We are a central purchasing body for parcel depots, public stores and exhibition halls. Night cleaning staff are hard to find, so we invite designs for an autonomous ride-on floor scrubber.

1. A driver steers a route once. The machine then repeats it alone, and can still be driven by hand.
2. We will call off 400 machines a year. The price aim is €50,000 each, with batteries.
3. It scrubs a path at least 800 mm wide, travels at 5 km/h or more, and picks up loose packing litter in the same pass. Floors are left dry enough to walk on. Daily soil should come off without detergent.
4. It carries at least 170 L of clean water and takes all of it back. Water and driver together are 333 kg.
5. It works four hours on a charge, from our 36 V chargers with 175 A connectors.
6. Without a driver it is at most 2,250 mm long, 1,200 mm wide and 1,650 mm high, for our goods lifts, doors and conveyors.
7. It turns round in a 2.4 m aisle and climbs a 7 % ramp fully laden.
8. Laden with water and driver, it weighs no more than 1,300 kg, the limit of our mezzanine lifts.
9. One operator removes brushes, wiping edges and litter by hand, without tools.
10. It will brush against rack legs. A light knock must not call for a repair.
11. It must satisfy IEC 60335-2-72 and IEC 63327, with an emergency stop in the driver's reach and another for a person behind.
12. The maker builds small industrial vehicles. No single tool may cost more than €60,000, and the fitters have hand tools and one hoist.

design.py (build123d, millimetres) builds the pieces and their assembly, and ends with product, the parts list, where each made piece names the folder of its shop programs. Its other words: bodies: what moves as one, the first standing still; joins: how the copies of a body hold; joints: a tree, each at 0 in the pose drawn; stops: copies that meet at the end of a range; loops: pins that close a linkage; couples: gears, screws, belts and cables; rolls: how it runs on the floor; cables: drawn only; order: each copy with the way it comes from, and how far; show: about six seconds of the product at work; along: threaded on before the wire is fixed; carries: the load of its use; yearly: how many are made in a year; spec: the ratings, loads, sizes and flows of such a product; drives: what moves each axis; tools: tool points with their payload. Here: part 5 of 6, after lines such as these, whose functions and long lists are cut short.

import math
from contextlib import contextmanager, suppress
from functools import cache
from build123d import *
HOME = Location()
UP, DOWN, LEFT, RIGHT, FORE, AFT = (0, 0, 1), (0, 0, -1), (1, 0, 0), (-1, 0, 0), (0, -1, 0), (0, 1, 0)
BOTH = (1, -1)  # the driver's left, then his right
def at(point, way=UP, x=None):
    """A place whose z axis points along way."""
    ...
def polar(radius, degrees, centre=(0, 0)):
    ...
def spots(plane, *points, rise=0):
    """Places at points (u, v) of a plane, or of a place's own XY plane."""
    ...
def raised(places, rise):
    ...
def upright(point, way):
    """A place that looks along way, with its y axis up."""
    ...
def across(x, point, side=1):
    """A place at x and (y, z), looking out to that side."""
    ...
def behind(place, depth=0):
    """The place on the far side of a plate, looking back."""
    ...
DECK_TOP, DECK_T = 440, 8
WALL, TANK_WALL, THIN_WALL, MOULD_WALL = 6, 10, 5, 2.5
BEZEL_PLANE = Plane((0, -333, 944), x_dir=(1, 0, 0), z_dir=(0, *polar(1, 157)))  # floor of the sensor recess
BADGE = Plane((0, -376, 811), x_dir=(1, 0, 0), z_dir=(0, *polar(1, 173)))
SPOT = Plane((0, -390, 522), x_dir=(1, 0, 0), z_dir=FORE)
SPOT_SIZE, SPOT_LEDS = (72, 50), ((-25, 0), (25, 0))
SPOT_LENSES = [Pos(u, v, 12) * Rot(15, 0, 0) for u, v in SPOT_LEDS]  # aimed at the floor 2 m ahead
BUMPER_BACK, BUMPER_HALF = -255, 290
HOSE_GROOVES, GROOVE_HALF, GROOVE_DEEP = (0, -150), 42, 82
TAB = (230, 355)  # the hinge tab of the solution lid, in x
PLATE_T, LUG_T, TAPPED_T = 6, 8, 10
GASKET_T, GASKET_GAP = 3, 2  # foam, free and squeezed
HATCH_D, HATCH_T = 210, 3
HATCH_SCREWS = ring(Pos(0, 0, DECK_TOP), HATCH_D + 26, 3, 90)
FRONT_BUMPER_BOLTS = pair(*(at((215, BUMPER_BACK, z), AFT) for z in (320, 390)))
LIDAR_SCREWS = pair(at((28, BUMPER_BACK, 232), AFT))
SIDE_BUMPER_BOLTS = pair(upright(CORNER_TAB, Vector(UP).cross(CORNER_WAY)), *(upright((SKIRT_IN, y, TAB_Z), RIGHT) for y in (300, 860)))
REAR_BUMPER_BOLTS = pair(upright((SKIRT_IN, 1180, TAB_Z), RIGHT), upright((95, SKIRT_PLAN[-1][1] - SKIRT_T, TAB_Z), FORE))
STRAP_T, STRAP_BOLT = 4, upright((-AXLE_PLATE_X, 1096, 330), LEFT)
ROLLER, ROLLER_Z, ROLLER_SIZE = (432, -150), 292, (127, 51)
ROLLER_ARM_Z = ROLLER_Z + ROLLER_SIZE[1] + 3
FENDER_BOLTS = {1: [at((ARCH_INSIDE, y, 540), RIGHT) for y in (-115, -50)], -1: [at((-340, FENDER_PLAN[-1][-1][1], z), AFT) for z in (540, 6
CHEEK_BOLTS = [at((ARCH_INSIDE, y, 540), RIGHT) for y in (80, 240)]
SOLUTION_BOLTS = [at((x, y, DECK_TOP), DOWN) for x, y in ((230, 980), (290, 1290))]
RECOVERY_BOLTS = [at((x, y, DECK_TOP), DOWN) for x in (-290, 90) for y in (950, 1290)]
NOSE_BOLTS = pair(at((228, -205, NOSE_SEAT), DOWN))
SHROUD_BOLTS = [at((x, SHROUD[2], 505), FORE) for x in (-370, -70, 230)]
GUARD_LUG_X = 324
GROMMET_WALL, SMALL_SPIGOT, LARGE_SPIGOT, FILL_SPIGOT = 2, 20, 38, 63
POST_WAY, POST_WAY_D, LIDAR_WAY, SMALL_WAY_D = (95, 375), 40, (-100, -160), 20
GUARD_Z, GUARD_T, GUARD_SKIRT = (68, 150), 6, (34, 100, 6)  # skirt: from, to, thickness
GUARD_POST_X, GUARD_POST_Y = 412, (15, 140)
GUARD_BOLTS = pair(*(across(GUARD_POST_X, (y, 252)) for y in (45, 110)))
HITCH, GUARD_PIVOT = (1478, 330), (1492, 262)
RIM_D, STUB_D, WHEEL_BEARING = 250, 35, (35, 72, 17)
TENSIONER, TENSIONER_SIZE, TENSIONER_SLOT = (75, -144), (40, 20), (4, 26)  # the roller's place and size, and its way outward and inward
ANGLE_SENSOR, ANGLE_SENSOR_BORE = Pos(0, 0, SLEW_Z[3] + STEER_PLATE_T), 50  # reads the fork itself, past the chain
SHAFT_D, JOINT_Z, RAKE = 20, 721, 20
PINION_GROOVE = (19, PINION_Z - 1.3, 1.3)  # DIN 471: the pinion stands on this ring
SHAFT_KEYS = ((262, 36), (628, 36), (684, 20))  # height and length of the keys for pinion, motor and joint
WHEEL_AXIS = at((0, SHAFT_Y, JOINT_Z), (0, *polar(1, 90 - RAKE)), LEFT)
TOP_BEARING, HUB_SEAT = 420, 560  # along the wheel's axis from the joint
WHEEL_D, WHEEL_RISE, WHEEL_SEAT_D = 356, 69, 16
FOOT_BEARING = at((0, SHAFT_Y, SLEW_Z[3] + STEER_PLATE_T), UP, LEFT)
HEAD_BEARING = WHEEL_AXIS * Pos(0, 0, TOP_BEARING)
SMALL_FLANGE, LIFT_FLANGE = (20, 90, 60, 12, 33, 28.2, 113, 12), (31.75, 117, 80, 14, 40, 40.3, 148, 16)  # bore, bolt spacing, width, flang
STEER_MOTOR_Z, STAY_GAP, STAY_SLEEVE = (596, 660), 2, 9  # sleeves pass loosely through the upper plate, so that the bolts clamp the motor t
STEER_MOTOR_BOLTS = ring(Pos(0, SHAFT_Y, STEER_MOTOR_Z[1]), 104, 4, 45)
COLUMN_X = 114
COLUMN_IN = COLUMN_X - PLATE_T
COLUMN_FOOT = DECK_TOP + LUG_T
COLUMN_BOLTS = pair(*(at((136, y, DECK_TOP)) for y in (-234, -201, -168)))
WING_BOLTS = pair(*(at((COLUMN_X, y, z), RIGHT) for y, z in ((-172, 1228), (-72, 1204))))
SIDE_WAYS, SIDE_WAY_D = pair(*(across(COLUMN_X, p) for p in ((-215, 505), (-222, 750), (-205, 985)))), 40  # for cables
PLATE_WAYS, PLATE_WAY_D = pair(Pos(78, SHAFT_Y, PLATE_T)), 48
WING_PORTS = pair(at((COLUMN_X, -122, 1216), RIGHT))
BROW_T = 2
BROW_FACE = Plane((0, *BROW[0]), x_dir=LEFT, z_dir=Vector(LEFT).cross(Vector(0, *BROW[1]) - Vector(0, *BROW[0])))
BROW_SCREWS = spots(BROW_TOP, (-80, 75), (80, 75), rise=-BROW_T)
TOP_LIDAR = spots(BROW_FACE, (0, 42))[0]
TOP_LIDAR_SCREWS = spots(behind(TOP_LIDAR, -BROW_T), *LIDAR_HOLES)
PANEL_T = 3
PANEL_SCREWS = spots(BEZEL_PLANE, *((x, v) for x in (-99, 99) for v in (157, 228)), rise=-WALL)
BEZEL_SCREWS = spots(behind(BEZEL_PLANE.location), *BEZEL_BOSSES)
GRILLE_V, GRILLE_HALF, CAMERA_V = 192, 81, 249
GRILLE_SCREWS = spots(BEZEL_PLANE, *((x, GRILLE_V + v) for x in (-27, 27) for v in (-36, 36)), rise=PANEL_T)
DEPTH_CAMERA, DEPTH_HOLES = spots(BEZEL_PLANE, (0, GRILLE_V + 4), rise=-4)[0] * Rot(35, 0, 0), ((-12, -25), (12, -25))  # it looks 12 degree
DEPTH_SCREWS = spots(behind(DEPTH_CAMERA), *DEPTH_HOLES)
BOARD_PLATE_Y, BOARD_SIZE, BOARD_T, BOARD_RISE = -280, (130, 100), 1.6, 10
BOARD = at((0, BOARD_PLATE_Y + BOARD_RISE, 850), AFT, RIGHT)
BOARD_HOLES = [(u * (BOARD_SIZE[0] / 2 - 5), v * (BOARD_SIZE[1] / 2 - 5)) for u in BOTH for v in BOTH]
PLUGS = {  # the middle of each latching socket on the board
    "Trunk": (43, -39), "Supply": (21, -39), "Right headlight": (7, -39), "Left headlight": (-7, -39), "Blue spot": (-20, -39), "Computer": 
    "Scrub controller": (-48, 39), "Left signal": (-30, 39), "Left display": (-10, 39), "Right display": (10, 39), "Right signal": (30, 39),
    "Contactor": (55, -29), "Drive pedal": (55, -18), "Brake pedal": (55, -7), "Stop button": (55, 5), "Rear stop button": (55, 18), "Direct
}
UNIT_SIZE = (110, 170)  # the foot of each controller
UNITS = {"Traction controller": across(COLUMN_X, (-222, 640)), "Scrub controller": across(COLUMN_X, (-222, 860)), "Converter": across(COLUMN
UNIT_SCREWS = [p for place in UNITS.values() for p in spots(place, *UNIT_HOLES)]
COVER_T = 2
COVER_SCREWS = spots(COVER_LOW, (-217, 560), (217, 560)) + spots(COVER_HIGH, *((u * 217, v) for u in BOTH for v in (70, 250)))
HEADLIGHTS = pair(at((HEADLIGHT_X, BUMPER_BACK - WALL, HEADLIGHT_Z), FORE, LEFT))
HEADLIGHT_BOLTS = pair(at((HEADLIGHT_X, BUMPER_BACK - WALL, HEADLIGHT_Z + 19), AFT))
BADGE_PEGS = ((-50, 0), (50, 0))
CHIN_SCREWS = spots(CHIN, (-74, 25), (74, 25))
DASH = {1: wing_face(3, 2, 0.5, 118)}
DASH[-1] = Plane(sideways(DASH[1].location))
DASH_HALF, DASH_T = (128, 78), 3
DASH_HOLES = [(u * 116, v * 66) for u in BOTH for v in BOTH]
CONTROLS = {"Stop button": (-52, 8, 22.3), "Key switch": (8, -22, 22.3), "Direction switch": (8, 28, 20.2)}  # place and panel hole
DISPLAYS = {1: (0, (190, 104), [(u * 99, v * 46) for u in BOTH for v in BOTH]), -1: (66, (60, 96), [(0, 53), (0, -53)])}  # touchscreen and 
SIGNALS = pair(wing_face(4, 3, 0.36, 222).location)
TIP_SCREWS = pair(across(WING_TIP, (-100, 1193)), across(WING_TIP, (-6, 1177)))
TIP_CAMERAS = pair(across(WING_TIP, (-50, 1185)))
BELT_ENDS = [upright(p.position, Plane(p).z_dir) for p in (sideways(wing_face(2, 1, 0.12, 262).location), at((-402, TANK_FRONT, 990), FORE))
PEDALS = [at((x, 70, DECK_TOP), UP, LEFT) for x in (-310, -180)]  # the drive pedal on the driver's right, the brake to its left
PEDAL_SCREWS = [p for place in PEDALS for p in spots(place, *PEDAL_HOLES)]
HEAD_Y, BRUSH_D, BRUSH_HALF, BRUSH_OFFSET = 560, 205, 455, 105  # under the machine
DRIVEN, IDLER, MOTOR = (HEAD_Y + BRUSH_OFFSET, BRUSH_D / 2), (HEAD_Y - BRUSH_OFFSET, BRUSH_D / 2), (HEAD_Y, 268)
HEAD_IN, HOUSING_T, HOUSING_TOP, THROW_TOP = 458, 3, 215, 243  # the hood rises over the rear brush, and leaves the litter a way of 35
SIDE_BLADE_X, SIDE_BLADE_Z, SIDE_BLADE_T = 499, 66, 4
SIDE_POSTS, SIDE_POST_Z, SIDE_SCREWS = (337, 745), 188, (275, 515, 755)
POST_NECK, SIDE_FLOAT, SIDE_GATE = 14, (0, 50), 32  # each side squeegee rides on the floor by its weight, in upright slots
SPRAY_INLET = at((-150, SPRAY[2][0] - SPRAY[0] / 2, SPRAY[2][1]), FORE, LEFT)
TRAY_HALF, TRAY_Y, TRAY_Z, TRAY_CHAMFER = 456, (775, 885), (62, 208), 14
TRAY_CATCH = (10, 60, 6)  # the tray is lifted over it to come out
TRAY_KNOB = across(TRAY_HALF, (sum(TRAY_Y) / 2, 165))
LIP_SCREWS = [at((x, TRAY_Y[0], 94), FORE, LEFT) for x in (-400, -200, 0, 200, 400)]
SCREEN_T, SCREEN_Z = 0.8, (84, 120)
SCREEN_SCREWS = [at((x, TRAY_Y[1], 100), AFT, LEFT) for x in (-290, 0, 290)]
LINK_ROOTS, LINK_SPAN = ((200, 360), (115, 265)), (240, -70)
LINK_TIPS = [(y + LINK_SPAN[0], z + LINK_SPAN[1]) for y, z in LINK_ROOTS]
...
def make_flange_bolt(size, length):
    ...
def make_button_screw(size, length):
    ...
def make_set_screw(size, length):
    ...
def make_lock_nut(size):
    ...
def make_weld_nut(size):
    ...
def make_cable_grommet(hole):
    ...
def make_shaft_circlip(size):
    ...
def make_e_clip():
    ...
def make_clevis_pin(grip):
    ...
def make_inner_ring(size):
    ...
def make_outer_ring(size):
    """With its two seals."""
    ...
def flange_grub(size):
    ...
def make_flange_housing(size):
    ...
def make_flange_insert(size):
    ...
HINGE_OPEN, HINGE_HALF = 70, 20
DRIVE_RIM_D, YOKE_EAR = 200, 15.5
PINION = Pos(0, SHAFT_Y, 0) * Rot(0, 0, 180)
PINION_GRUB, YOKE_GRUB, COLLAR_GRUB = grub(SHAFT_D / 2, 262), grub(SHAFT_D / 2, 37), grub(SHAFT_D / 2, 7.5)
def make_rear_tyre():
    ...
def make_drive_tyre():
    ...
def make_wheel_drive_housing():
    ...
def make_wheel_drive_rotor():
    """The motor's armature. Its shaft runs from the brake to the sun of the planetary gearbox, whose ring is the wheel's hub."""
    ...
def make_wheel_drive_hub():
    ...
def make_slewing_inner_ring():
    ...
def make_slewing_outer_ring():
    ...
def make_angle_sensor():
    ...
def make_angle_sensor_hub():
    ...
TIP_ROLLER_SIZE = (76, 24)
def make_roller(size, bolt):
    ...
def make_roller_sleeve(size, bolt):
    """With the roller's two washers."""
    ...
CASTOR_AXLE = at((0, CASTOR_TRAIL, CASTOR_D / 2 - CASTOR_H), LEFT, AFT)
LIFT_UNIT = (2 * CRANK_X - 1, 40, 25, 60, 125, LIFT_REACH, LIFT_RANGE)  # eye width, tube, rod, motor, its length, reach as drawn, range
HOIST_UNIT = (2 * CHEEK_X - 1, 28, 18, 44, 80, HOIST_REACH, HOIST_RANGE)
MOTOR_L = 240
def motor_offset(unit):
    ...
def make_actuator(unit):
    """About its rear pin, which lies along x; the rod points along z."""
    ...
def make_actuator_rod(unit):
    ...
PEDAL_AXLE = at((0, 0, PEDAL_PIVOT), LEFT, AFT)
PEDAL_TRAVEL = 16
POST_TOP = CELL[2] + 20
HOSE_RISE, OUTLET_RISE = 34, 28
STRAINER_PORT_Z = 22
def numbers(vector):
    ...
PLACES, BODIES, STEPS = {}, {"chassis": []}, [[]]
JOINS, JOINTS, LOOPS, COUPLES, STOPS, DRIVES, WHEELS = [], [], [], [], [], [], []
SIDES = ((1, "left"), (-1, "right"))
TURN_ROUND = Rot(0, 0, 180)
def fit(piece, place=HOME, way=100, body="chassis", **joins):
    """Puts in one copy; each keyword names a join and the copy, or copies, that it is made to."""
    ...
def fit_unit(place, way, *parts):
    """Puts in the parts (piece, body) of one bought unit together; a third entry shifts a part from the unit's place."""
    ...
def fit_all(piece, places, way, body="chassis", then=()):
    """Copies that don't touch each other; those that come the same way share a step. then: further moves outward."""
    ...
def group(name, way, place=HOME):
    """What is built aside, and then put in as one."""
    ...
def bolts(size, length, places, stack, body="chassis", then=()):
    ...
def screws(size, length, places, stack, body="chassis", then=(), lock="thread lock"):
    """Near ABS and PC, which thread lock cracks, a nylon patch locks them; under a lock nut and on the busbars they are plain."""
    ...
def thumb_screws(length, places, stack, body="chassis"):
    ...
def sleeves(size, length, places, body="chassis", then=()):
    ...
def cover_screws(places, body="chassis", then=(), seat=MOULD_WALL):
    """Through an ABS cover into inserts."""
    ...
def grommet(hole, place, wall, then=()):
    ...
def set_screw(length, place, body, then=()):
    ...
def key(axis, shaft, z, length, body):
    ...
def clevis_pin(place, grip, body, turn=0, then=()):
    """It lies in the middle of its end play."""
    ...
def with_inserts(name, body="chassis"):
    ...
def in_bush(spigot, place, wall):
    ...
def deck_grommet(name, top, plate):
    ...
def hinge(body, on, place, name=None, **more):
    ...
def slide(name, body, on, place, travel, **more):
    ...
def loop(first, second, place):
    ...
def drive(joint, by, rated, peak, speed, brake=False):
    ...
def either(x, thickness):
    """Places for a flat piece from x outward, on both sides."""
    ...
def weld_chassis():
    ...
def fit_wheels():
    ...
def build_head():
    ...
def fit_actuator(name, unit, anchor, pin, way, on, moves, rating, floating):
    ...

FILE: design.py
def fit_link(link, side, root, tip):
    place = at((side * LINK_X, *root), LEFT, (0, *LINK_SPAN))
    with group(link, (0, -120, 35)):
        fit("Link rod", place * at((EYE_REACH - 16, 0, 0), RIGHT), body=link)
        for end, holder in ((place, "chassis"), (place * Pos(LINK_L, 0) * TURN_ROUND, "head")):
            fit("Jam nut", end * at((EYE_REACH, 0, 0), LEFT), -30, link)
            fit_unit(end, Plane(end).x_dir * -30, ("Rod end", link), ("Rod end ball", holder))
    bolts(10, 30, [across(-LINK_X - BALL_W / 2, tip, -side)], BALL_W, "head")
    hinge(link, "chassis", place)
    if link == "left upper link":
        hinge("head", link, across(side * LINK_X, tip))
    else:
        loop(link, "head", across(side * LINK_X, tip))


def strut_pin(side, pin, body, then=()):
    clevis_pin(across(FORK_WIDE / 2 - ARM_X - LUG_T / 2, pin, -side), FORK_WIDE, body, 0 if side < 0 else 180, then)


def fit_strut(side, hand):
    tube, ram, x = f"{hand} strut", f"{hand} strut rod", ARM_X + LUG_T / 2
    place = at((side * x, *ARM_PIN), Vector(0, *DROP_PIN) - Vector(0, *ARM_PIN), LEFT)
    parts = fit_unit(place, -150, ("Spring strut", tube), ("Spring strut rod", ram))
    strut_pin(side, DROP_PIN, ram)
    hinge(tube, "lift shaft", across(side * x, ARM_PIN))
    joint = "head float" if side > 0 else "right strut stroke"
    slide(joint, ram, tube, behind(place), (0, STRUT_STROKE), holds_by="load")
    loop(ram, "head", across(side * x, DROP_PIN))
    STOPS.extend({"joint": joint, "at": end, "between": parts} for end in (0, STRUT_STROKE))


def hang_head():
    with group("lift shaft", (0, 0, -300)):
        shaft = fit("Lift shaft", across(0, LIFT_SHAFT), body="lift shaft")
        for piece, x in (("Lift crank", CRANK_X), ("Torque arm", ARM_X)):
            for (side, _), place in zip(SIDES, either(x, LUG_T)):
                fit(piece, place, (side * 170, 0, 0), "lift shaft", weld=shaft)
        for place in LIFT_BEARINGS:
            fit_unit(place, -60, ("Lift bearing housing", "chassis"), ("Lift bearing inner ring", "lift shaft"))
            set_screw(5, place * flange_grub(LIFT_FLANGE), "lift shaft")
    bolts(12, 35, [p for place in LIFT_BEARINGS for p in flange_bolts(place, LIFT_FLANGE)], LIFT_FLANGE[3], then=[(0, 0, -200)])
    hinge("lift shaft", "chassis", across(0, LIFT_SHAFT))
    fit_actuator("Head actuator", LIFT_UNIT, LIFT_ANCHOR, CRANK_PIN, (0, 0, -250), "chassis", "lift shaft", 2200, "head float")
    clevis_pin(across(CRANK_X + LUG_T, LIFT_ANCHOR), 44, "chassis", 90)
    clevis_pin(across(CRANK_X + LUG_T, CRANK_PIN), 44, "lift shaft", 90)
    with group("scrub head", (0, 0, -350)):
        build_head()
        for side, hand in SIDES:
            for level, root, tip in zip(("upper", "lower"), LINK_ROOTS, LINK_TIPS):
                fit_link(f"{hand} {level} link", side, root, tip)
            fit_strut(side, hand)
    for side, hand in SIDES:
        bolts(10, 30, [across(LINK_X - BALL_W / 2, root, side) for root in LINK_ROOTS], BALL_W)
        strut_pin(side, ARM_PIN, f"{hand} strut", [(0, -70, -40), (0, 0, -320)])


def fit_tray_and_side_squeegees():
    """As the operator does it: the tray slides in from the left, and the side squeegees are hooked on."""
    with group("debris tray", [(0, 0, TRAY_CATCH[2] + 1), (2 * TRAY_HALF + 80, 0, 0)]):
        tray = with_inserts("Debris tray", "head")
        fit("Tray screen", way=[(0, -30, 0), (0, 0, 30), (0, -150, 0)], body="head")
        screws(6, 16, SCREEN_SCREWS, 0, "head", lock=None)
        fit_all("Lock nut M6", [behind(place, THIN_WALL + SCREEN_T) for place in SCREEN_SCREWS], [(0, -50, 0), (0, 0, 50), (0, -120, 0)], "head")
        fit("Tray lip", way=(0, -30, 0), body="head")
        screws(6, 16, LIP_SCREWS, 3, "head")
        fit("Star knob M8x16", TRAY_KNOB, 30, "head")
    JOINS.append([tray, "Tray runner-1", "rests"])
    for side, hand in SIDES:
        body, place = f"{hand} side squeegee", Pos(side * SIDE_BLADE_X, 0, SIDE_BLADE_Z)
        with group(body, [(0, 0, SIDE_GATE), (0, -42, 0), (side * 80, 0, 0)]):
            carrier = fit(f"{hand.title()} blade carrier", place, body=body)
            for piece in ("Side blade", "Side band"):
                fit(piece, place * Rot(0, 90 - 90 * side, 0), (side * 50, 0, 0), body)
            thumb_screws(12, [across(SIDE_BLADE_X + STRIP_T, (y, SIDE_BLADE_Z), side) for y in SIDE_SCREWS], SIDE_BLADE_T + BAND_T, body)
        slide(body, body, "head", Pos(side * (SIDE_BLADE_X + STRIP_T / 2), HEAD_Y, SIDE_POST_Z), SIDE_FLOAT, holds_by="load")
        STOPS.extend({"joint": body, "at": end, "between": [carrier, f"Blade post-{2 - side}"]} for end in SIDE_FLOAT)


def fit_roller(name, body, on, place, size, bolt, length):
    """place is the face that the roller's bolt goes into."""
    fit_unit(place * Pos(0, 0, 3), 70, (name, body), (f"{name} sleeve", on))
    bolts(bolt, length, [place], size[1] + 6, on)
    hinge(body, on, place)


def build_squeegee_linkage():
    outer = CHEEK_X + PLATE_T
    flange = outer + 0.5 + TRAIL_T
    tube = fit("Swing tube", Pos(0, SWING_Y, SWING_Z[0] + 2), body="swing arm")
    for (side, _), place in zip(SIDES, either(CHEEK_X, PLATE_T)):
        fit("Swing cheek", place, (side * 50, 0, 0), "swing arm", weld=tube)
    for z, way in ((SWING_Z[0] + 2, DOWN), (SWING_Z[0] + 2 + SWING_TUBE[2], UP)):
        fit("Swing bush", at((0, SWING_Y, z), way), 40, "swing arm", press=tube)
    hinge("swing arm", "chassis", Pos(0, SWING_Y, SWING_Z[0]), "squeegee swing", range=[-SWING, SWING], holds_by="load")
    for level, root in zip(("upper", "lower"), TRAIL_ROOTS):
        link = f"{level} trailing link"
        fit("Trailing link", Pos(0, *root) * Rot(math.degrees(math.atan2(*TRAIL_SPAN[::-1])), 0, 0), (0, *TRAIL_SPAN), link)
        clevis_pin(across(flange, root), 53, link)
        hinge(link, "swing arm", across(0, root))
    with group("squeegee carrier", (0, 300, -40)):
        carrier = fit("Squeegee carrier", body="squeegee")
        for place in either(CHEEK_X, PLATE_T):
            fit("Carrier lug", place, body="squeegee", weld=carrier)
        for (_, hand), place in zip(SIDES, CASTORS):
            fork, wheel = f"{hand} castor", f"{hand} castor wheel"
            head = place * Pos(0, 0, CASTOR_H - CARRIER_Z)
            with group(fork, -40):
                WHEELS.append([wheel, fit_unit(head, -40, ("Castor stem", "squeegee"), ("Castor fork", fork), ("Castor wheel", wheel, CASTOR_AXLE))[2]])
                fit("Jam nut", behind(place), -30, "squeegee")
            fit("Jam nut", place * Pos(0, 0, PLATE_T), 30, "squeegee")
            hinge(fork, "squeegee", head)
            hinge(wheel, fork, head * CASTOR_AXLE)
    for level, tip in zip(("upper", "lower"), TRAIL_TIPS):
        clevis_pin(across(flange, tip), 53, f"{level} trailing link")
    hinge("squeegee", "lower trailing link", across(0, TRAIL_TIPS[1]))
    loop("upper trailing link", "squeegee", across(0, TRAIL_TIPS[0]))
    fit_actuator("Squeegee actuator", HOIST_UNIT, HOIST_TOP, HOIST_PIN, (0, 200, 0), "swing arm", "hoist pin", 500, "squeegee float.slide")
    clevis_pin(across(outer, HOIST_TOP), 44, "swing arm", 180)
    pin = clevis_pin(across(outer, HOIST_PIN), 44, "hoist pin", 180)
    slide("squeegee float", "hoist pin", "squeegee", at((0, *HOIST_PIN), Vector(0, *HOIST_PIN) - Vector(0, *HOIST_TOP)), (0, HOIST_FLOAT), holds_by="load", type="turn-slide", about=list(LEFT))
    STOPS.extend({"joint": "squeegee float.slide", "at": end, "between": [pin, "Carrier lug-1"]} for end in (0, HOIST_FLOAT))


def hang_squeegee():
    with group("squeegee linkage", (0, 400, 0)):
        build_squeegee_linkage()
    pin = Pos(0, SWING_Y, SWING_Z[0] - LUG_T)
    fit("Swing pin", pin, -230)
    fit("Shaft circlip 20", pin * Pos(0, 0, SWING_GROOVE[1]) * TURN_ROUND, [(0, 0, 20), (90, 0, 0), (0, 120, -120)])
    STOPS.extend({"joint": "squeegee swing", "at": angle, "between": [f"Swing cheek-{k}", "Squeegee post-1"]} for k, angle in ((1, -SWING), (2, SWING)))
    with group("squeegee frame", (0, 250, 0)):
        top = fit("Squeegee top", body="squeegee")
        fit("Spout", Pos(*SPOUT[:2], CARRIER_Z), body="squeegee", weld=top)
        for strip in ("Rear strip", "Front strip"):
            fit(strip, way=-100, body="squeegee", weld=top)
        for name, arc, outward, blade in (("Rear", REAR_ARC, 1, REAR_BLADE_T), ("Front", FRONT_ARC, -1, FRONT_BLADE_T)):
            for layer in ("blade", "band"):
                fit(f"{name} {layer}", way=(0, outward * 60, 0), body="squeegee")
            thumb_screws(12, arc_places(arc, outward), blade + BAND_T, "squeegee")
        for (_, hand), place in zip(SIDES, TIP_ROLLERS):
            fit_roller("Tip roller", f"{hand} tip roller", "squeegee", place, TIP_ROLLER_SIZE, 8, 40)
    fit_all("Clamp lever", raised(LEVERS, PLATE_T), 30, "squeegee")


def steering_bearing(place, way, body, then=()):
    fit_unit(place, way, ("Steering bearing housing", "chassis"), ("Steering bearing inner ring", body))
    bolts(10, 25, flange_bolts(place, SMALL_FLANGE), SMALL_FLANGE[3], then=then)


def fit_column():
    lower, upper, seat = "steering shaft", "steering wheel", WHEEL_AXIS * Rot(0, 0, 90)
    by_hatch = [(0, 170, 0), (0, 0, 150)]
    steering_bearing(FOOT_BEARING, [(0, 0, 30), *by_hatch], lower, by_hatch)
    with group("column", 300):
        base = fit("Column base")
        sides = [fit("Column side", place, weld=base) for place in (HOME, Pos(-COLUMN_IN - COLUMN_X, 0))]
        levels = [Pos(0, 0, z) for z in (STEER_MOTOR_Z[0] - PLATE_T, STEER_MOTOR_Z[1] + STAY_GAP)]
        plates = [fit(piece, level, (0, 150, 0), weld=sides) for piece, level in zip(("Motor plate", "Motor stay"), levels)]
        for piece, way in (("Bearing plate", (0, 150, 0)), ("Camera plate", (0, -100, 0)), ("Sensor plate", (0, -100, 0)), ("Board plate", (0, -50, 0)), ("Column top", 50)):
            fit(piece, way=way, weld=sides)
        for level, plate in zip(levels, plates):
            for place in PLATE_WAYS:
                grommet(PLATE_WAY_D, level * place, plate, [(0, 120, 0)])
        for place in SIDE_WAYS:
            grommet(SIDE_WAY_D, place, sides[place.position.X < 0])
        fit_all("Standoff", spots(BOARD, *BOARD_HOLES, rise=-BOARD_RISE), 20)
        fit("Machine board", BOARD, 40)
        screws(3, 6, spots(BOARD, *BOARD_HOLES), BOARD_T)
        fit("Depth camera", DEPTH_CAMERA, 40)
        screws(4, 12, DEPTH_SCREWS, PLATE_T, then=[(0, 0, -120), (0, 250, 0)])
    bolts(10, 25, COLUMN_BOLTS, LUG_T)
    for name in ("harness", "mains"):
        deck_grommet(name, COLUMN_FOOT, base)
    motor = fit_unit(HOME, (0, -150, 0), ("Steering motor", "chassis"), ("Steering motor output", lower, PINION))
    stack = STEER_MOTOR_Z[1] - STEER_MOTOR_Z[0] + PLATE_T
    sleeves(8, STAY_SLEEVE, STEER_MOTOR_BOLTS)
    bolts(8, 90, STEER_MOTOR_BOLTS, STAY_SLEEVE)
    fit_all("Lock nut M8", [behind(place, stack) for place in STEER_MOTOR_BOLTS], 30)
    with group("lower steering shaft", 420):
        fit("Lower steering shaft", PINION, body=lower)
        for key_place in SHAFT_KEYS[1:]:
            key(PINION, SHAFT_D, *key_place, lower)
    set_screw(5, FOOT_BEARING * flange_grub(SMALL_FLANGE), lower, by_hatch)
    key(PINION, SHAFT_D, *SHAFT_KEYS[0], lower)
    pinion = fit("Steering pinion", PINION, -80, lower)
    set_screw(8, PINION * PINION_GRUB, lower)
    fit("Shaft circlip 20", PINION * Pos(0, 0, PINION_GROOVE[1]), -30, lower)
    fit("Floor hatch")
    screws(6, 12, HATCH_SCREWS, HATCH_T)
    chain = fit("Steering chain", way="wound")
    yoke = at(WHEEL_AXIS.position, DOWN, RIGHT)
    fit_unit(HOME, 60, ("Joint yoke", lower, yoke), ("Joint cross", "joint cross", WHEEL_AXIS), ("Joint yoke", upper, seat))
    with group("upper steering shaft", 450, seat):
        fit("Upper steering shaft", seat, body=upper)
        key(seat, SHAFT_D, *UPPER_KEYS[0], upper)
    steering_bearing(HEAD_BEARING, 220, upper)
    collar = HEAD_BEARING * Pos(0, 0, SMALL_FLANGE[4])
    fit("Shaft collar", collar, 200, upper)
    set_screw(10, yoke * YOKE_GRUB, lower, by_hatch)
    for length, place, body in ((10, seat * YOKE_GRUB, upper), (5, HEAD_BEARING * flange_grub(SMALL_FLANGE), upper), (10, collar * COLLAR_GRUB, upper)):
        set_screw(length, place, body)
    hinge(lower, "chassis", PINION)
    hinge("joint cross", lower, at(WHEEL_AXIS.position, LEFT))
    hinge(upper, "chassis", WHEEL_AXIS)
    loop("joint cross", upper, seat * at((YOKE_EAR, 0, 0), LEFT))
    COUPLES.append({"follows": lower, "drive": "steering", "between": [pinion, "Steering sprocket-1"], "belt": chain})
    drive("steering", motor, 130, 260, 45)
    for name, place in UNITS.items():
        fit(name, place, 60)
    screws(6, 10, UNIT_SCREWS, 4)
    fit("Front lidar", upright((0, *tuple(LIDAR_SCREWS[0].position)[1:]), FORE))
    bolts(6, 12, LIDAR_SCREWS, PLATE_T)


def panel_switch(name, place, thickness, body="chassis", nut="Panel nut", head=None):
    fit_unit(place, 60, (name, body), *([(f"{name} {head}", body)] if head else []))
    fit(nut, behind(place, thickness), 45, body)

def fit_nose():
    with group("front bumper", (0, -200, 0)):
        with_inserts("Front bumper")
        screws(6, 12, CHIN_SCREWS, 0)
        for place in HEADLIGHTS:
            fit_unit(place, 130, ("Headlight", "chassis"), ("Headlight lens", "chassis"))
        sleeves(6, WALL, HEADLIGHT_BOLTS)
        bolts(6, 16, HEADLIGHT_BOLTS, WALL)
    bolts(8, 20, FRONT_BUMPER_BOLTS, PLATE_T)
    fit_all("Nose post", [Pos(*tuple(place.position)[:2], DECK_TOP) for place in NOSE_BOLTS], 80)
    with group("nose", (0, -450, 0)):
        nose = with_inserts("Nose")
        badge = fit("Badge", BADGE.location, 30)
        for peg in spots(BADGE, *BADGE_PEGS):
            fit("Push on washer", behind(peg, WALL), 20, clamp=badge)
        bushes = [in_bush(LARGE_SPIGOT, place, nose) for place in spots(SPOT, *SPOT_LEDS)]
        lamp = fit_unit(SPOT.location, 70, ("Blue spot", "chassis"), *(("Blue spot lens", "chassis", seat) for seat in SPOT_LENSES))
        JOINS.extend([lamp[0], bush, "press"] for bush in bushes)
    bolts(8, 80, NOSE_BOLTS, NOSE_POST[2] + DECK_T)
    sleeves(6, WALL, PANEL_SCREWS)
    with group("sensor panel", 60, BEZEL_PLANE.location):
        panel, way = fit("Sensor panel"), BEZEL_PLANE.z_dir * 40
        fit("Sensor bezel", BEZEL_PLANE.offset(PANEL_T).location, 40)
        fit_all("Tapping screw", BEZEL_SCREWS, 20)
        fit("Grille", way=way)
        screws(3, 6, GRILLE_SCREWS, 3)
        fit("Front camera", spots(BEZEL_PLANE, (0, CAMERA_V), rise=PANEL_T)[0], 20, snap=panel)
    screws(6, 16, PANEL_SCREWS, WALL + PANEL_T)
    for side, hand in SIDES:
        dash, (u, _, holes) = DASH[side].offset(DASH_T).location, DISPLAYS[side]
        with group(f"{hand} wing", (side * 200, 0, 100)):
            wing = with_inserts(f"{hand.title()} wing")
            for piece, place in zip(("Turn signal", "Tip camera"), on_side(SIGNALS + TIP_CAMERAS, side)):
                fit(piece, place, 40, press=in_bush(SMALL_SPIGOT, place, wing))
            fit(f"{hand.title()} tip cover", way=(side * 50, 0, 0))
            cover_screws(on_side(TIP_SCREWS, side), then=[(side * 20, 0, 0)])
            with group(f"{hand} dash", 80, dash):
                panel = fit("Screen panel" if side > 0 else "Switch panel")
                fit("Touchscreen" if side > 0 else "Keypad", dash * Pos(u, 0), 50)
                screws(3, 8, spots(dash * Pos(u, 0), *holes), 4, lock="nylon patch")
                if side < 0:
                    stop, key_switch, rocker = spots(dash, *(control[:2] for control in CONTROLS.values()))
                    panel_switch("Stop button", stop, DASH_T, head="head")
                    panel_switch("Key switch", key_switch, DASH_T)
                    fit("Direction switch", rocker, 40, snap=panel)
            screws(6, 12, spots(DASH[side], *DASH_HOLES), DASH_T)
        bolts(8, 20, on_side(WING_BOLTS, side), PLATE_T)
        grommet(SMALL_WAY_D, on_side(WING_PORTS, side)[0] * Pos(0, 0, PLATE_T), f"Column side-{1 + (side < 0)}")
    with group("brow", 130, WHEEL_AXIS):
        fit("Brow")
        fit("Lidar hood", way=BROW_FACE.z_dir * 30)
        fit("Top lidar", TOP_LIDAR * Pos(0, 0, BROW_T), 80)
        screws(4, 10, TOP_LIDAR_SCREWS, 2 * BROW_T, lock="nylon patch")
    screws(6, 10, BROW_SCREWS, BROW_T)
    fit("Column cover", way=(0, 280, 0))
    screws(6, 12, COVER_SCREWS, COVER_T, then=[(0, 240, 0)])
    hub, body = WHEEL_AXIS * Rot(0, 0, 90) * Pos(0, 0, HUB_SEAT), "steering wheel"
    fit("Bellows", hub, 100, body, press="Upper steering shaft-1")
    key(hub * Pos(0, 0, -HUB_SEAT), WHEEL_SEAT_D, *UPPER_KEYS[1], body)
    wheel = fit("Steering wheel", hub, 80, body)
    fit("Wheel washer", hub * Pos(0, 0, 32), 50, body)
    fit("Lock nut M12", hub * Pos(0, 0, 34.5), 50, body)
    fit("Steering wheel cap", hub * Pos(0, 0, 58), 30, body, press=wheel)


def fit_hinges(name, hinges, body):
    """The moving leaves are screwed to the lid or the seat's plate."""
    return [fit_unit(place, 40, (f"{name} strap", "chassis"), (f"{name} leaf", body)) for place in hinges]


def hinged(body, hinges, leaves, closed, base):
    hinge(body, "chassis", hinges[0] * at((0, 0, HINGE_RISE), LEFT), range=[0, HINGE_OPEN], holds_by=leaves[0])
    STOPS.extend([{"joint": body, "at": 0, "between": closed}, {"joint": body, "at": HINGE_OPEN, "between": [leaves[0][1], base]}])


def fit_drain(port, holder, tank):
    fit("Drain spigot", port, 30, weld=tank)
    fit("Drain cap", holder * TURN_ROUND)
    screws(6, 16, [holder], 5)


def fit_tanks():
    with group("rear bumper", 250):
        with_inserts("Rear bumper")
    bolts(8, 20, REAR_BUMPER_BOLTS[::2], PLATE_T, then=[(0, 60, 0), (0, 0, -230)])
    bolts(8, 20, REAR_BUMPER_BOLTS[1::2], PLATE_T, then=[(0, 0, -170), (0, 150, 0)])
    with group("solution tank", (200, 0, 100)):
        tank = with_inserts("Solution tank")
        gasket = fit("Fill seal", FILL, 30, press=tank)
        fit("Level switch", LOW_LEVEL, 90, press=in_bush(SMALL_SPIGOT, LOW_LEVEL, tank))
        fit("Outlet elbow", OUTLET, 60, weld=tank)
        fit_drain(SOLUTION_DRAIN, SOLUTION_CAP, tank)
        fit("Fill cover", FRONT_FILL, 40, press=in_bush(FILL_SPIGOT, FRONT_FILL, tank))
        sleeves(6, MOULD_WALL, [FILL_LATCH])
        fit("Fill latch", FILL_LATCH * Pos(0, 0, MOULD_WALL), 30)
        tab = fit("Hinge tab")
        cover_screws(TAB_SCREWS, then=[(0, 0, 40)])
        lid = fit("Solution lid", body="solution lid")
        fit("Hinge pin", across(sum(TAB) / 2 - 80, TAB_PIN), -240, press=tab)
    bolts(8, 20, CHEEK_BOLTS, PLATE_T)
    bolts(8, 20, SOLUTION_BOLTS, DECK_T)
    hinge("solution lid", "chassis", across(TAB[0], TAB_PIN), range=[0, FILL_LID_OPEN], holds_by="hand")
    STOPS.extend([{"joint": "solution lid", "at": 0, "between": [lid, gasket]}, {"joint": "solution lid", "at": FILL_LID_OPEN, "between": [lid, tank]}])
    with group("recovery tank", 300):
        tank = with_inserts("Recovery tank")
        fit("Hose elbow", SUCTION_PORT * TURN_ROUND, 60, press=in_bush(LARGE_SPIGOT, SUCTION_PORT, tank))
        fit_drain(DRAIN_PORT, DRAIN_CAP, tank)
        gasket = fit("Lid seal", way=TOP.z_dir * 40, press=tank)
        fit("Debris basket", BASKET, 250, rests=gasket)
        with group("demister", DEMISTER_DEEP + 40, TOP.location):
            chamber = with_inserts("Demister")
            fit("Panel filter", FILTER, 80, press=chamber)
            foam = fit("Tank gasket", way=TOP.z_dir * 30)
            JOINS.extend([limiter, foam, "press"] for limiter in fit_all("Gasket stop", DEMISTER_SCREWS + FAN_PLATE_SCREWS, 10))
            with group("fan plate", TOP.z_dir * 30):
                plate = fit("Fan plate")
                fit("Exhaust tube", EXHAUST, TOP.z_dir * 30, weld=plate)
            screws(6, 20, DEMISTER_SCREWS, FAN_PLATE_TOP)
            foam = fit("Fan gasket", FAN * Pos(0, 0, -GASKET_GAP), 30)
            JOINS.extend([limiter, foam, "press"] for limiter in sleeves(6, GASKET_GAP, raised(FAN_SCREWS, -GASKET_GAP)))
            fan = fit_unit(FAN, 100, ("Vacuum fan", "chassis"), ("Vacuum fan impeller", "impeller"))
            screws(6, 12, FAN_SCREWS, 3)
            fit("Cooling seal", FAN_CAP, 40, glue=fan[0])
        thumb_screws(20, FAN_PLATE_SCREWS, FAN_PLATE_TOP)
    bolts(8, 20, RECOVERY_BOLTS, DECK_T)
    hinge("impeller", "chassis", FAN, "fan")
    drive("fan", fan, 0.4, 1, 84000)


def fit_recovery_lid():
    body, tank, gasket = "recovery lid", "Recovery tank-1", "Lid seal-1"
    with group(body, 150):
        lid = with_inserts("Recovery lid", body)
        with group("pod", 80):
            fit("Pod", body=body)
            beacon, stop, start = (Pos(x, y, POD_TOP) for x, y, _ in POD_FITTINGS.values())
            panel_switch("Beacon", beacon, MOULD_WALL, body, "Beacon nut", "lens")
            panel_switch("Stop button", stop, MOULD_WALL, body, head="head")
            panel_switch("Start button", start, MOULD_WALL, body)
        cover_screws(POD_SCREWS, body, then=[(0, 0, 50)], seat=POD_SEAT)
        leaves = fit_hinges("Hinge", LID_HINGES, body)
        screws(6, 16, hinge_holes(LID_HINGES, 1), HINGE_T, body)
    screws(6, 16, hinge_holes(LID_HINGES, 0), HINGE_T)
    hinged(body, LID_HINGES, leaves, [lid, gasket], tank)


def fit_supply():
    for name, place in (POWER | WATER | {"Alarm": ALARM}).items():
        fit(name, place, 40)
        screws(6, 12, spots(place, *FOOT_HOLES), 4, lock="nylon patch")
    for bar in BUSBARS:
        fit_all("Insulator", spots(bar, *BUS_STUDS), 20)
        fit("Busbar", bar * Pos(0, 0, BUS_RISE), 30)
        screws(6, 10, spots(bar, *BUS_STUDS, rise=BUS_RISE), 2, lock=None)


def fit_batteries_and_seat():
    tray = fit("Battery tray", way=450, rests="Deck-1")
    for place in CELLS:
        fit("Battery", place, 450, rests=tray)
    with group("seat shroud", 420):
        shroud = with_inserts("Seat shroud")
        for place in SHROUD_PORTS:
            grommet(SHROUD_PORT_D, place, shroud)
    bolts(8, 20, SHROUD_BOLTS, PLATE_T)
    fit("Service door", way=DOOR.z_dir * 40)
    thumb_screws(12, DOOR_SCREWS, DOOR_T)
    fit("Level switch", HIGH_LEVEL, 90, press=in_bush(SMALL_SPIGOT, HIGH_LEVEL, "Recovery tank-1"))
    fit("Treatment module", MODULE, 60)
    screws(6, 16, MODULE_SCREWS, 4, then=[(0, -60, 0), (-300, 0, 0)])
    with group("seat", [(0, -10, 0), (0, 0, 150)]):
        fit("Seat plate", body="seat")
        fit("Seat", body="seat")
        bolts(8, 20, SEAT_BOLTS, SEAT_PLATE_T, "seat")
        pads = fit_all("Seat pad", SEAT_PADS, 20, "seat")
        leaves = fit_hinges("Seat hinge", SEAT_HINGES, "seat")
        screws(6, 16, hinge_holes(SEAT_HINGES, 1), HINGE_T, "seat", lock=None)
        fit_all("Lock nut M6", [behind(place, SEAT_PLATE_T) for place in hinge_holes(SEAT_HINGES, 1)], 20, "seat")
    screws(6, 16, hinge_holes(SEAT_HINGES, 0), HINGE_T)
    hinged("seat", SEAT_HINGES, leaves, [pads[0], shroud], shroud)


def fit_trim():
    for side, hand in SIDES:
        with group(f"{hand} bumper", (side * 150, -60, 0)):
            with_inserts(f"{hand.title()} bumper")
        corner, *flank = on_side(SIDE_BUMPER_BOLTS, side)
        bolts(8, 20, [corner], PLATE_T)
        bolts(8, 20, flank, PLATE_T, then=[(0, 0, -165), (side * 150, 0, 0)])
        with group(f"{hand} fender", (side * 150, 0, 0)):
            with_inserts(f"{hand.title()} fender")
        bolts(8, 20, FENDER_BOLTS[side], PLATE_T)
        fit_roller("Corner roller", f"{hand} corner roller", "chassis", at((side * ROLLER[0], ROLLER[1], ROLLER_ARM_Z), DOWN), ROLLER_SIZE, 10, 70)
    strap = fit("Static strap", way=(20, 0, 0))
    JOINS.append([*sleeves(8, STRAP_T, [STRAP_BOLT]), strap, "press"])
    bolts(8, 20, [STRAP_BOLT], STRAP_T)
    for name, place in zip(("drive pedal", "brake pedal"), PEDALS):
        parts = fit_unit(place, 60, ("Pedal base", "chassis"), ("Pedal", name))
        hinge(name, "chassis", place * PEDAL_AXLE, range=[0, PEDAL_TRAVEL], holds_by=parts)
        STOPS.append({"joint": name, "at": PEDAL_TRAVEL, "between": parts})
    screws(6, 10, PEDAL_SCREWS, 4)
    fit_unit(HOME, 150, *(("Belt anchor", "chassis", end) for end in BELT_ENDS), ("Belt webbing", "chassis"))
    screws(6, 16, BELT_ENDS, 4)


def fit_guards():
    with group("front guard", [(0, 0, -60), (0, -500, 0)]):
        top = fit("Guard top")
        fit("Guard band", way=-100, weld=top)
        for place in either(GUARD_POST_X, LUG_T):
            fit("Guard post", place, weld=top)
        for piece in ("Guard skirt", "Skirt retainer"):
            fit(piece, way=(0, -300, 0))
        screws(6, 16, guard_places(0), GUARD_SKIRT[2] + 2)
    bolts(12, 30, GUARD_BOLTS, LUG_T)
    with group("rear guard", (0, 200, 0)):
        hoop = fit("Rear guard")
        for place in either(GUARD_LUG_X + TAPPED_T, LUG_T):
            fit("Guard gusset", place, (0, -150, 0), weld=hoop)
    for side, _ in SIDES:
        bolts(10, 20, [across(GUARD_LUG_X + TAPPED_T, GUARD_PIVOT, side)], LUG_T)
        clevis_pin(across(GUARD_LUG_X + TAPPED_T + LUG_T, HITCH, side), 18, "chassis", 90)


for stage in (weld_chassis, fit_wheels, hang_head, hang_squeegee, fit_column, fit_nose, fit_supply, fit_tanks, fit_batteries_and_seat, fit_recovery_lid, fit_trim, fit_tray_and_side_squeegees, fit_guards):
    stage()


def fitted(piece, shape):
    return [place * shape for place in PLACES[piece]]


# ================================================================ cables and hoses
CABLES = []


def cable(diameter, colour, *route):
    """A route of points and places; a body's name in it says what carries the points after it."""
    body, points = "chassis", []
    for item in route:
        if isinstance(item, str):
            body = item
        else:
            points.append((body, item.position if isinstance(item, Location) else Vector(item)))
    legs = [(b - a).normalized() for (_, a), (_, b) in zip(points, points[1:])]
    ways = [(into + out).normalized() for into, out in zip(legs[:1] + legs, legs + legs[-1:])]
    CABLES.append({"d": diameter, "finish": f"{colour} rubber", "through": [[body, numbers(point), numbers(way)] for (body, point), way in zip(points, ways)]})


def beside(route, x=0, y=0, z=0):
    """The same way, for the cable that lies next to it."""
    return [(px + x, py + y, pz + z) for px, py, pz in route]


def on(place, x=0, y=0, z=0):
    return place * Pos(x, y, z)


def socket(unit, end, across_by=0):
    """The way into a controller's lower (-1) or upper (1) socket."""
    return [on(UNITS[unit], across_by, end * reach, 23) for reach in (UNIT_SIZE[1] / 2 + 12, UNIT_SIZE[1] / 2 - 5)]


def header(name):
    """The way to a plug on the machine board."""
    return [on(BOARD, *PLUGS[name], rise) for rise in (30, BOARD_T)]


def wire_supply():
    post = lambda k, pole, rise=0: on(CELLS[k], *POSTS[pole], POST_TOP + rise)
    for first, second in ((1, 0), (0, 5), (5, 4), (4, 3), (3, 2)):
        cable(10, "black", post(first, 1), (post(first, 1, 8).position + post(second, 0, 8).position) / 2, post(second, 0))
    control_fuse, contactor, scrub_fuse, fuse, plug = POWER.values()
    bar = lambda k, v, rise=0: on(BUSBARS[k], 0, v, BUS_RISE + 2 + rise)
    (plus_in, plus_out), (minus_in, minus_out) = ([on(plug, pole * 14, end * 27, 16) for end in BOTH] for pole in BOTH)  # each pole runs straight through the plug
    cable(10, "red", post(1, 0), (-300, 415, 828), (-326, 368, 827), (-338, 356, 812), plus_in)
    cable(10, "black", post(2, 1), (-330, 600, 830), (-338, 420, 831), (-338, 386, 818), minus_in)
    cable(10, "red", plus_out, (-358, 352, 708), on(fuse, 22, 0, 38))
    cable(10, "black", minus_out, (-372, 410, 712), (-378, 455, 672), bar(1, 20))
    cable(10, "red", on(fuse, -22, 0, 38), (-398, 380, 640), (-408, 358, 590), on(contactor, 16, 0, 78))
    cable(10, "red", on(contactor, -16, 0, 78), (-402, 420, 590), bar(0, -20))
    down = [(-410, 400, 510), (-385, 345, 465), (-380, 338, 425), (-320, 290, 400), (-225, 215, 398), (-212, 150, 396), (-212, 10, 390), (-195, -55, 386), (-150, -72, 385)]
    rise = [(0, -110, 385), (55, -185, 402), (62, -203, 445)]
    for colour, k, y in (("red", 0, 0), ("black", 1, 11)):
        cable(10, colour, bar(k, -20), bar(k, -45, 50), *beside(down, y - 6, y - 6, 8), *beside(rise, 10, y - 6), *beside([(78, -212, 490), (111, -215, 499), (134, -220, 520)], 0, y - 6), *socket("Traction controller", -1, y - 4))
    cable(9, "red", bar(0, 20), (-376, 414, 648), on(scrub_fuse, -22, 0, 38))
    to_scrub = [(74, -192, 580), (76, -192, 680), (90, -210, 738), (111, -222, 744), (132, -222, 752)]
    for colour, start, by in (("red", [on(scrub_fuse, 22, 0, 38), (-425, 372, 610)], 0), ("black", [bar(1, 20), (-425, 440, 620)], 9)):
        cable(9, colour, *start, *beside(down, 8 - by, -8, -8), *beside(rise, -6 - by, 14 - by, -12), *beside(to_scrub[:2], -by, -by), *beside(to_scrub[2:], 0, -by), socket("Scrub controller", -1, -by)[1])
    cable(5, "red", on(fuse, -22, 0, 38), (-378, 412, 650), (-384, 414, 540), on(control_fuse, -22, 0, 38))
    to_converter = [(-85, -120, 388), (-72, -195, 410), (-72, -208, 450), (-85, -215, 495), (-111, -215, 505), (-134, -220, 520)]
    for colour, start, way, by in (("red", [on(control_fuse, 22, 0, 38), (-384, 350, 492)], down[1:], 0), ("black", [bar(1, 20), (-435, 455, 620)], down, 6)):
        cable(5, colour, *start, *beside(way, -8 - by, 8, -6 + by), *beside(to_converter, 0, by), *socket("Converter", -1, by))
    cable(4, "black", on(contactor, -30, 0, 40), (-366, 418, 548), *beside(down, 0, 4, -14), *beside(to_converter[:3], 6, 2), (-70, -208, 590), (-70, -208, 680), (-62, -224, 780), *header("Contactor"))


def wire_drives():
    cable(15, "black", socket("Traction controller", -1, -16)[1], (136, -232, 530), (111, -218, 513), (66, -218, 500), (52, -215, 440), (48, -190, 385), (24, -70, 392), (8, -8, 360), "fork", (8, 0, 305), (-6, 0, 272), (-42, 0, 260), (-85, 0, 252), (-105, 0, 220))
    cable(8, "black", *socket("Traction controller", 1, -14)[::-1], (140, -285, 735), (110, -335, 690), (38, -310, 630))
    cable(4, "black", socket("Traction controller", -1, 18)[1], (136, -208, 525), (111, -206, 514), (84, -204, 495), (78, -196, 440), (72, -180, 390), (52, -80, 345), on(ANGLE_SENSOR, *polar(44, -50), 10))
    from_scrub = [(134, -222, 762), (111, -222, 756), (88, -214, 742), (82, -206, 680), (82, -206, 580), (66, -196, 470), (62, -190, 425), (55, -120, 412), (52, 150, 418), (52, 290, 418), (56, 430, 418)]
    for side, shift in ((1, (2, -10, 0)), (-1, (2, 10, 0))):
        cable(9, "black", socket("Scrub controller", -1, 14 * side)[1], *beside(from_scrub[:7], *shift), *beside(from_scrub[7:], 10 * side), (side * 105, 535, 412 if side < 0 else 400), (side * 160, 560, 390), "head", (side * 200, 590, 345), (side * 194, 580, 290), (side * (HEAD_IN - MOTOR_L), *MOTOR))
    cable(6, "black", socket("Scrub controller", -1, 21)[1], *beside(from_scrub[:7], 10, 0, 6), *beside(from_scrub[7:], 20), "head actuator", (72, 452, 392), (motor_offset(LIFT_UNIT), 461, 358))
    box = WATER["Junction box"]
    trunk = [(-78, -196, 700), (-78, -196, 580), (-56, -192, 470), (-55, -188, 425), (-50, -120, 414), (-50, 290, 418), (-55, 700, 412), (-5, 800, 408), (14, 822, 440), (0, 815, 520), (-90, 806, 600), (-185, 818, 570)]
    cable(16, "black", *header("Trunk")[::-1], (-70, -205, 770), *trunk, on(box, 20, 0, 90))
    cable(9, "black", socket("Scrub controller", 1, 0)[1], (134, -212, 975), (111, -205, 985), (60, -235, 960), (-60, -232, 900), (-88, -212, 770), *beside(trunk[:4], -8, -14), *beside(trunk[4:7], -16), *beside(trunk[7:], 14, 8, 16)[:2], *beside(trunk[9:], 0, 14, 16), on(box, 20, 12, 90))
    to_post = [(-180, 836, 560), (-90, 838, 625), (20, 834, 540), (28, 826, 440), (50, 880, 400), (92, 1040, 378), (95, 1090, 375)]
    cable(6, "black", on(box, 28, 16, 90), *to_post, "swing arm", (84, 1220, 330), (90, 1340, 268), "squeegee actuator", (motor_offset(HOIST_UNIT) + HOIST_UNIT[3] / 2, 1360, 264))
    cable(4, "black", on(box, 28, -16, 90), *beside(to_post[:3], 0, -40, 4), *beside(to_post[3:], 0, -12, -8)[:2], (100, 1040, 370), (101, 1096, 369), (108, 1116, 335), on(ALARM, 0, 30, 20))
    cable(5, "black", on(box, 10, -12, 90), (-120, 800, 570), (40, 803, 550), on(WATER["Solution valve"], -18, 0, 70))
    cable(5, "black", on(box, 10, 4, 90), (-165, 824, 560), on(WATER["Solution pump"], -21, 0, 120))
    cable(4, "black", on(box, 0, -12, 90), (-150, 802, 630), (190, 812, 580), (228, 822, 528), on(LOW_LEVEL, 0, 0, 16))
    cable(4, "black", on(box, -8, -12, 90), (-215, 800, 800), (-160, 740, 836), (-90, 420, 838), (-78, 355, 838), "seat", (-60, 390, 842), (-60, 585, 838), (-60, 600, SEAT_Z - SEAT_PLATE_T))
    climb = [(-185, 828, 700), (-170, 830, 848), (-170, 846, 960), (-170, 850, 1200), (-170, 838, 1300), "recovery lid", (-170, 845, 1330), (-168, 885, 1333)]
    shifted = lambda x, y: [p if isinstance(p, str) else (p[0] + x, p[1] + y, p[2]) for p in climb]
    to_board = [*header("Rear stop button")[::-1], (-66, -196, 780), *beside(trunk[:4], 11, 4), *beside(trunk[4:7], 11), *beside(trunk[7:-1], 4, -12, 6)]
    cable(8, "black", on(box, -10, 8, 90), *shifted(5, 2), (-130, 960, 1325), "chassis", (-120, 1120, 1320), (-75, 1165, 1322), (-45, 1125, 1328), on(FAN, *polar(44, 120), 50))
    for name, x, y, tail in (("Beacon", -4, -5, 14), ("Stop button", -7, 1, 42), ("Start button", -2, 6, 42)):
        (u, v), end = POD_WAYS[name], POD_FITTINGS[name][1]
        way = on_crown(u, v)
        in_pod = [on(way, 0, -14, 16), (u, end + 20, POD_TOP - tail - 16)] if name == "Beacon" else []
        cable(4, "black", *(to_board if name == "Stop button" else [on(box, -18 + x, y, 90)]), *shifted(x, y), (-100 + x, v - 30, POD_LEADS_Z), (u - 30, v, POD_LEADS_Z), (u - 7, v, POD_LEADS_Z + 8), on(way, z=-WALL / 2), *in_pod, (u, end, POD_TOP - tail))
    cable(4, "black", on(box, -4, 16, 90), *shifted(0, -7)[:3], (-190, 836, FULL_Z - 50), (-208, 832, FULL_Z - 8), on(HIGH_LEVEL, 0, 0, 16))
    cable(5, "black", on(box, -28, 12, 90), (-272, 834, 700), (-286, 836, 848), (-270, 840, 890), on(MODULE, 50, -98, 20))

def wire_nose():
    cable(6, "black", *socket("Converter", 1, 12)[::-1], (-111, -232, 752), (-70, -232, 770), *header("Supply"))
    cable(6, "black", socket("Converter", 1, -12)[1], (-137, -210, 750), socket("Computer", -1, -12)[1])
    cable(5, "black", socket("Computer", -1, 12)[1], (-132, -228, 766), (-111, -224, 760), (-70, -225, 785), (0, -226, 790), *header("Computer"))
    cable(5, "black", *socket("Traction controller", 1, 14)[::-1], (111, -222, 738), (70, -232, 770), *header("Traction controller"))
    cable(5, "black", socket("Scrub controller", 1, -14)[1], (132, -216, 985), (111, -212, 992), (70, -232, 960), *header("Scrub controller"))
    cable(5, "black", (0, BUMPER_BACK, 232), (0, -240, 232), (-60, -220, 236), (-98, -165, 270), (-100, -160, 325), (-72, -205, 400), (-64, -218, 445), (-72, -216, 590), (-72, -216, 680), (-90, -216, 735), (-111, -218, 742), (-134, -220, 755), socket("Computer", -1)[1])
    for side, hand in SIDES:
        front = [(side * 128, -278, 505), (side * 130, -312, 600), (side * 95, -318, 745), (side * 45, -275, 765), (side * 30, -248, 790)]
        cable(5, "black", (side * 216, BUMPER_BACK - WALL, 460), (side * 214, -245, 460), (side * 180, -232, 462), (side * 140, -250, 474), *front, header(f"{hand.title()} headlight")[1])
    cable(5, "black", on(SPOT.location, *SPOT_LEDS[1], -42), (40, -325, 530), (70, -320, 600), (70, -318, 740), (35, -278, 760), (20, -246, 790), header("Blue spot")[1])
    for k, (pedal, plug) in enumerate(zip(PEDALS, ("Drive pedal", "Brake pedal"))):
        cable(4, "black", on(pedal, 0, -150, 3), on(pedal, 4, -170, 5), (14 * k - 190, -140, 446), (6 * k - 174, -165, 447), (-160, -180 - 6 * k, 470), (-140, -185 - 5 * k, 500), (-111, -208, 500 - 5 * k), (-90, -200, 520), (-90, -196 - 5 * k, 680), (-60, -228, 775), *header(plug))
    to_computer = lambda k: [(-80, -208, 1000 + 2 * k), (-111, -213 + 5 * k, 985 + 6 * (k % 2)), (-134, -226 + 7 * k, 975), socket("Computer", 1, 20 - 9 * k)[1]]
    cable(4, "black", DEPTH_CAMERA, on(DEPTH_CAMERA, 0, 0, -30), *to_computer(0))
    cable(4, "black", spots(BEZEL_PLANE, (0, CAMERA_V), rise=-5)[0], spots(BEZEL_PLANE, (0, CAMERA_V + 4), rise=-26)[0], (-40, -195, 1090), *to_computer(1))
    cable(4, "black", on(TOP_LIDAR, 0, 0, BROW_T), on(TOP_LIDAR, 0, 0, -25), (-45, -180, 1100), *to_computer(2))
    for side, hand in SIDES:
        port = lambda y, z: [(side * 160, -122 + y, 1213 + z), *((side * x, -122 + y, 1216 + z) for x in (126, 98)), (side * 76, -140 + y, 1185), (side * 70, -190 + y, 1080)]
        dash, (u, *_) = DASH[side].offset(DASH_T).location, DISPLAYS[side]
        camera, signal = on_side(TIP_CAMERAS, side)[0], on_side(SIGNALS, side)[0]
        cable(4, "black", on(camera, 0, 0, -16), (side * 300, -90, 1165), *port(4, -4), *to_computer(3 + (side < 0)))
        cable(3, "black", on(signal, 0, 0, -14), on(signal, 0, 0, -40), (side * 260, -150, 1180), *port(-4, -3), *header(f"{hand.title()} signal"))
        cable(4, "black", on(dash, u, 0, -24), on(dash, u, -10, -40), *port(0, 0), *header(f"{hand.title()} display"))
    to_key = [(-80, -200, 1000), (-84, -206, 900), (-92, -214, 770), (-111, -218, 760), (-132, -220, 750), socket("Converter", 1)[1]]
    for k, (name, (u, v, _)) in enumerate(CONTROLS.items()):
        tail = 20 if k == 2 else 42
        cable(3, "black", on(dash, u, v, -tail), on(dash, u, v, -58), (-200, -122, 1185), *port(3.5 * k - 3.5, 4), *(header(name) if name in PLUGS else to_key))


def lay_hoses():
    """Each hose ends at the mouth of its port, without the length that is pushed over it and its clamp"""
    strainer, valve, pump, cartridge = (WATER[name] for name in ("Strainer", "Solution valve", "Solution pump", "Cartridge"))
    cable(14, "grey", *(on(OUTLET, 0, -reach, OUTLET_RISE) for reach in (34, 50)), (275, 830, 392), (355, 815, 402), *(on(strainer, reach, 0, STRAINER_PORT_Z) for reach in (60, 34)))
    cable(14, "grey", *(on(strainer, -reach, 0, STRAINER_PORT_Z) for reach in (34, 55)), (325, 618, 408), (255, 665, 402), (222, 770, 392), (218, 814, 428), (203, 820, 462), on(valve, 34, 0, 30))
    cable(14, "grey", on(valve, -34, 0, 30), (50, 836, 482), (-15, 836, 482), on(pump, 34, 0, 36))
    cable(14, "grey", on(pump, -34, 0, 36), (-155, 824, 500), (-190, 826, 600), (-265, 826, 590), (-300, 822, 490), on(cartridge, 22, 0, 30))
    cable(14, "grey", on(cartridge, 0, 0, 266), SHROUD_PORTS[0], on(MODULE, -30, -114, 30))
    cable(14, "grey", on(MODULE, 25, -114, 30), (-292, 826, 848), (-284, 812, 620), (-280, 822, 455), (-280, 822, 425), (-280, 785, 400), (-280, 420, 400), (-262, 320, 330), "head", (-240, 255, 175), (-190, 240, 120), *(on(SPRAY_INLET, 0, 0, reach) for reach in (50, 20)))
    bow = [(HOSE_GROOVES[0], y, z) for y, z in ((1398, 470), (1434, 560), (1496, 670), (1520, 790), (1492, 910), (1430, 1020), (1398, 1095))]  # its slack slides through the deck's notch as the squeegee drops
    cable(44, "black", "squeegee", (*SPOUT[:2], CARRIER_Z + SPOUT_TUBE[2]), (0, 1430, 205), "chassis", (0, 1397, 290), (0, 1392, 380), *bow, on(SUCTION_PORT, 0, 43, HOSE_RISE))
    cable(42, "black", on(SUCTION_PORT, 0, 0, -18), (-30, 1304, 1170), (-150, 1302, 1152), (-258, 1272, 1184), BASKET * BASKET_MOUTH)
    for port, cap, hang in ((DRAIN_PORT, DRAIN_CAP, ((1503, 530), (1500, 600), (1440, 720), (1415, 840), (1400, 1000))), (SOLUTION_DRAIN, SOLUTION_CAP, ((1578, 530), (1575, 600), (1515, 720), (1493, 840), (1478, 1000)))):
        cable(44, "black", on(port, 0, 0, DRAIN_SPIGOT_L), on(port, 0, -16, DRAIN_SPIGOT_L + 44), *((port.position.X, *p) for p in hang), on(cap, 0, 76, 31))  # unhooked and lowered, it empties its tank
    cable(42, "black", FAN * FAN_HORN, EXHAUST)


for stage in (wire_supply, wire_drives, wire_nose, lay_hoses):
    stage()


if __name__ == "__main__":
    assembly = Compound(children=[
        *fitted("Deck", make_deck()),  # Deck
        *fitted("Rail", make_rail()),  # Rail
        *fitted("Front tie", make_front_tie()),  # Front tie
        *fitted("Weld nut M10", make_weld_nut(10)),  # Weld nut M10
        *fitted("Harness loop", make_harness_loop()),  # Harness loop
        *fitted("Steering plate", make_steering_plate()),  # Steering plate
        *fitted("Steering stop", make_steering_stop()),  # Steering stop
        *fitted("Squeegee post", make_squeegee_post()),  # Squeegee post
        *fitted("Axle plate", make_axle_plate()),  # Axle plate
        *fitted("Axle tube", make_axle_tube()),  # Axle tube
        *fitted("Stub axle", make_stub_axle()),  # Stub axle
        *fitted("Roller arm", make_roller_arm()),  # Roller arm
        *fitted("Outrigger", make_outrigger()),  # Outrigger
        *fitted("Link boss", make_link_boss()),  # Link boss
        *fitted("Weld nut M12", make_weld_nut(12)),  # Weld nut M12
        *fitted("Guard hanger", make_guard_hanger()),  # Guard hanger
        *fitted("Guard lug", make_guard_lug()),  # Guard lug
        *fitted("Actuator lug", make_actuator_lug()),  # Actuator lug
        *fitted("Bumper tab", make_bumper_tab()),  # Bumper tab
        *fitted("Pivot lug", make_pivot_lug()),  # Pivot lug
        *fitted("Tank cheek", make_tank_cheek()),  # Tank cheek
        *fitted("Foot guard", make_foot_guard()),  # Foot guard
        *fitted("Battery fence", make_battery_fence()),  # Battery fence
        *fitted("Power panel", make_power_panel()),  # Power panel
        *fitted("Battery guard", make_battery_guard()),  # Battery guard
        *fitted("Stop bar", make_stop_bar()),  # Stop bar
        *fitted("Cable grommet 60", make_cable_grommet(60)),  # Cable grommet 60
        *fitted("Cable grommet 22", make_cable_grommet(22)),  # Cable grommet 22
        *fitted("Cable grommet 48", make_cable_grommet(48)),  # Cable grommet 48
        *fitted("Cable grommet 50", make_cable_grommet(50)),  # Cable grommet 50
        *fitted("Cable grommet 40", make_cable_grommet(40)),  # Cable grommet 40
        *fitted("Cable grommet 20", make_cable_grommet(20)),  # Cable grommet 20
        *fitted("Wheel centre", make_wheel_centre()),  # Wheel centre
        *fitted("Rear tyre", make_rear_tyre()),  # Rear tyre
        *fitted("Wheel bearing inner ring", make_inner_ring(WHEEL_BEARING)),  # Wheel bearing inner ring
        *fitted("Wheel bearing outer ring", make_outer_ring(WHEEL_BEARING)),  # Wheel bearing outer ring
        *fitted("Wheel spacer", make_wheel_spacer()),  # Wheel spacer
        *fitted("Shaft circlip 35", make_shaft_circlip(35)),  # Shaft circlip 35
        *fitted("Slewing inner ring", make_slewing_inner_ring()),  # Slewing inner ring
        *fitted("Slewing outer ring", make_slewing_outer_ring()),  # Slewing outer ring
        *fitted("Centring bush", make_centring_bush()),  # Centring bush
        *fitted("Flange bolt M10x30", make_flange_bolt(10, 30)),  # Flange bolt M10x30
        *fitted("Steering sprocket", make_steering_sprocket()),  # Steering sprocket
        *fitted("Steering lug", make_steering_lug()),  # Steering lug
        *fitted("Wheel drive housing", make_wheel_drive_housing()),  # Wheel drive housing
        *fitted("Wheel drive rotor", make_wheel_drive_rotor()),  # Wheel drive rotor
        *fitted("Wheel drive hub", make_wheel_drive_hub()),  # Wheel drive hub
        *fitted("Drive tyre", make_drive_tyre()),  # Drive tyre
        *fitted("Flange bolt M12x45", make_flange_bolt(12, 45)),  # Flange bolt M12x45
        *fitted("Angle sensor", make_angle_sensor()),  # Angle sensor
        *fitted("Angle sensor hub", make_angle_sensor_hub()),  # Angle sensor hub
        *fitted("Button screw M6x12, thread lock", make_button_screw(6, 12)),  # Button screw M6x12, thread lock
        *fitted("Flange bolt M10x70", make_flange_bolt(10, 70)),  # Flange bolt M10x70
        *fitted("Tensioner spacer", make_tensioner_spacer()),  # Tensioner spacer
        *fitted("Chain roller", make_roller(TENSIONER_SIZE, 10)),  # Chain roller
        *fitted("Chain roller sleeve", make_roller_sleeve(TENSIONER_SIZE, 10)),  # Chain roller sleeve
        *fitted("Lock nut M10", make_lock_nut(10)),  # Lock nut M10
        *fitted("Lift shaft", make_lift_shaft()),  # Lift shaft
        *fitted("Lift crank", make_lift_crank()),  # Lift crank
        *fitted("Torque arm", make_torque_arm()),  # Torque arm
        *fitted("Lift bearing housing", make_flange_housing(LIFT_FLANGE)),  # Lift bearing housing
        *fitted("Lift bearing inner ring", make_flange_insert(LIFT_FLANGE)),  # Lift bearing inner ring
        *fitted("Set screw M6x5, thread lock", make_set_screw(6, 5)),  # Set screw M6x5, thread lock
        *fitted("Flange bolt M12x35", make_flange_bolt(12, 35)),  # Flange bolt M12x35
        *fitted("Head actuator", make_actuator(LIFT_UNIT)),  # Head actuator
        *fitted("Head actuator rod", make_actuator_rod(LIFT_UNIT)),  # Head actuator rod
        *fitted("Clevis pin 44", make_clevis_pin(44)),  # Clevis pin 44
        *fitted("E clip", make_e_clip()),  # E clip
        *fitted("Head housing", make_head_housing()),  # Head housing
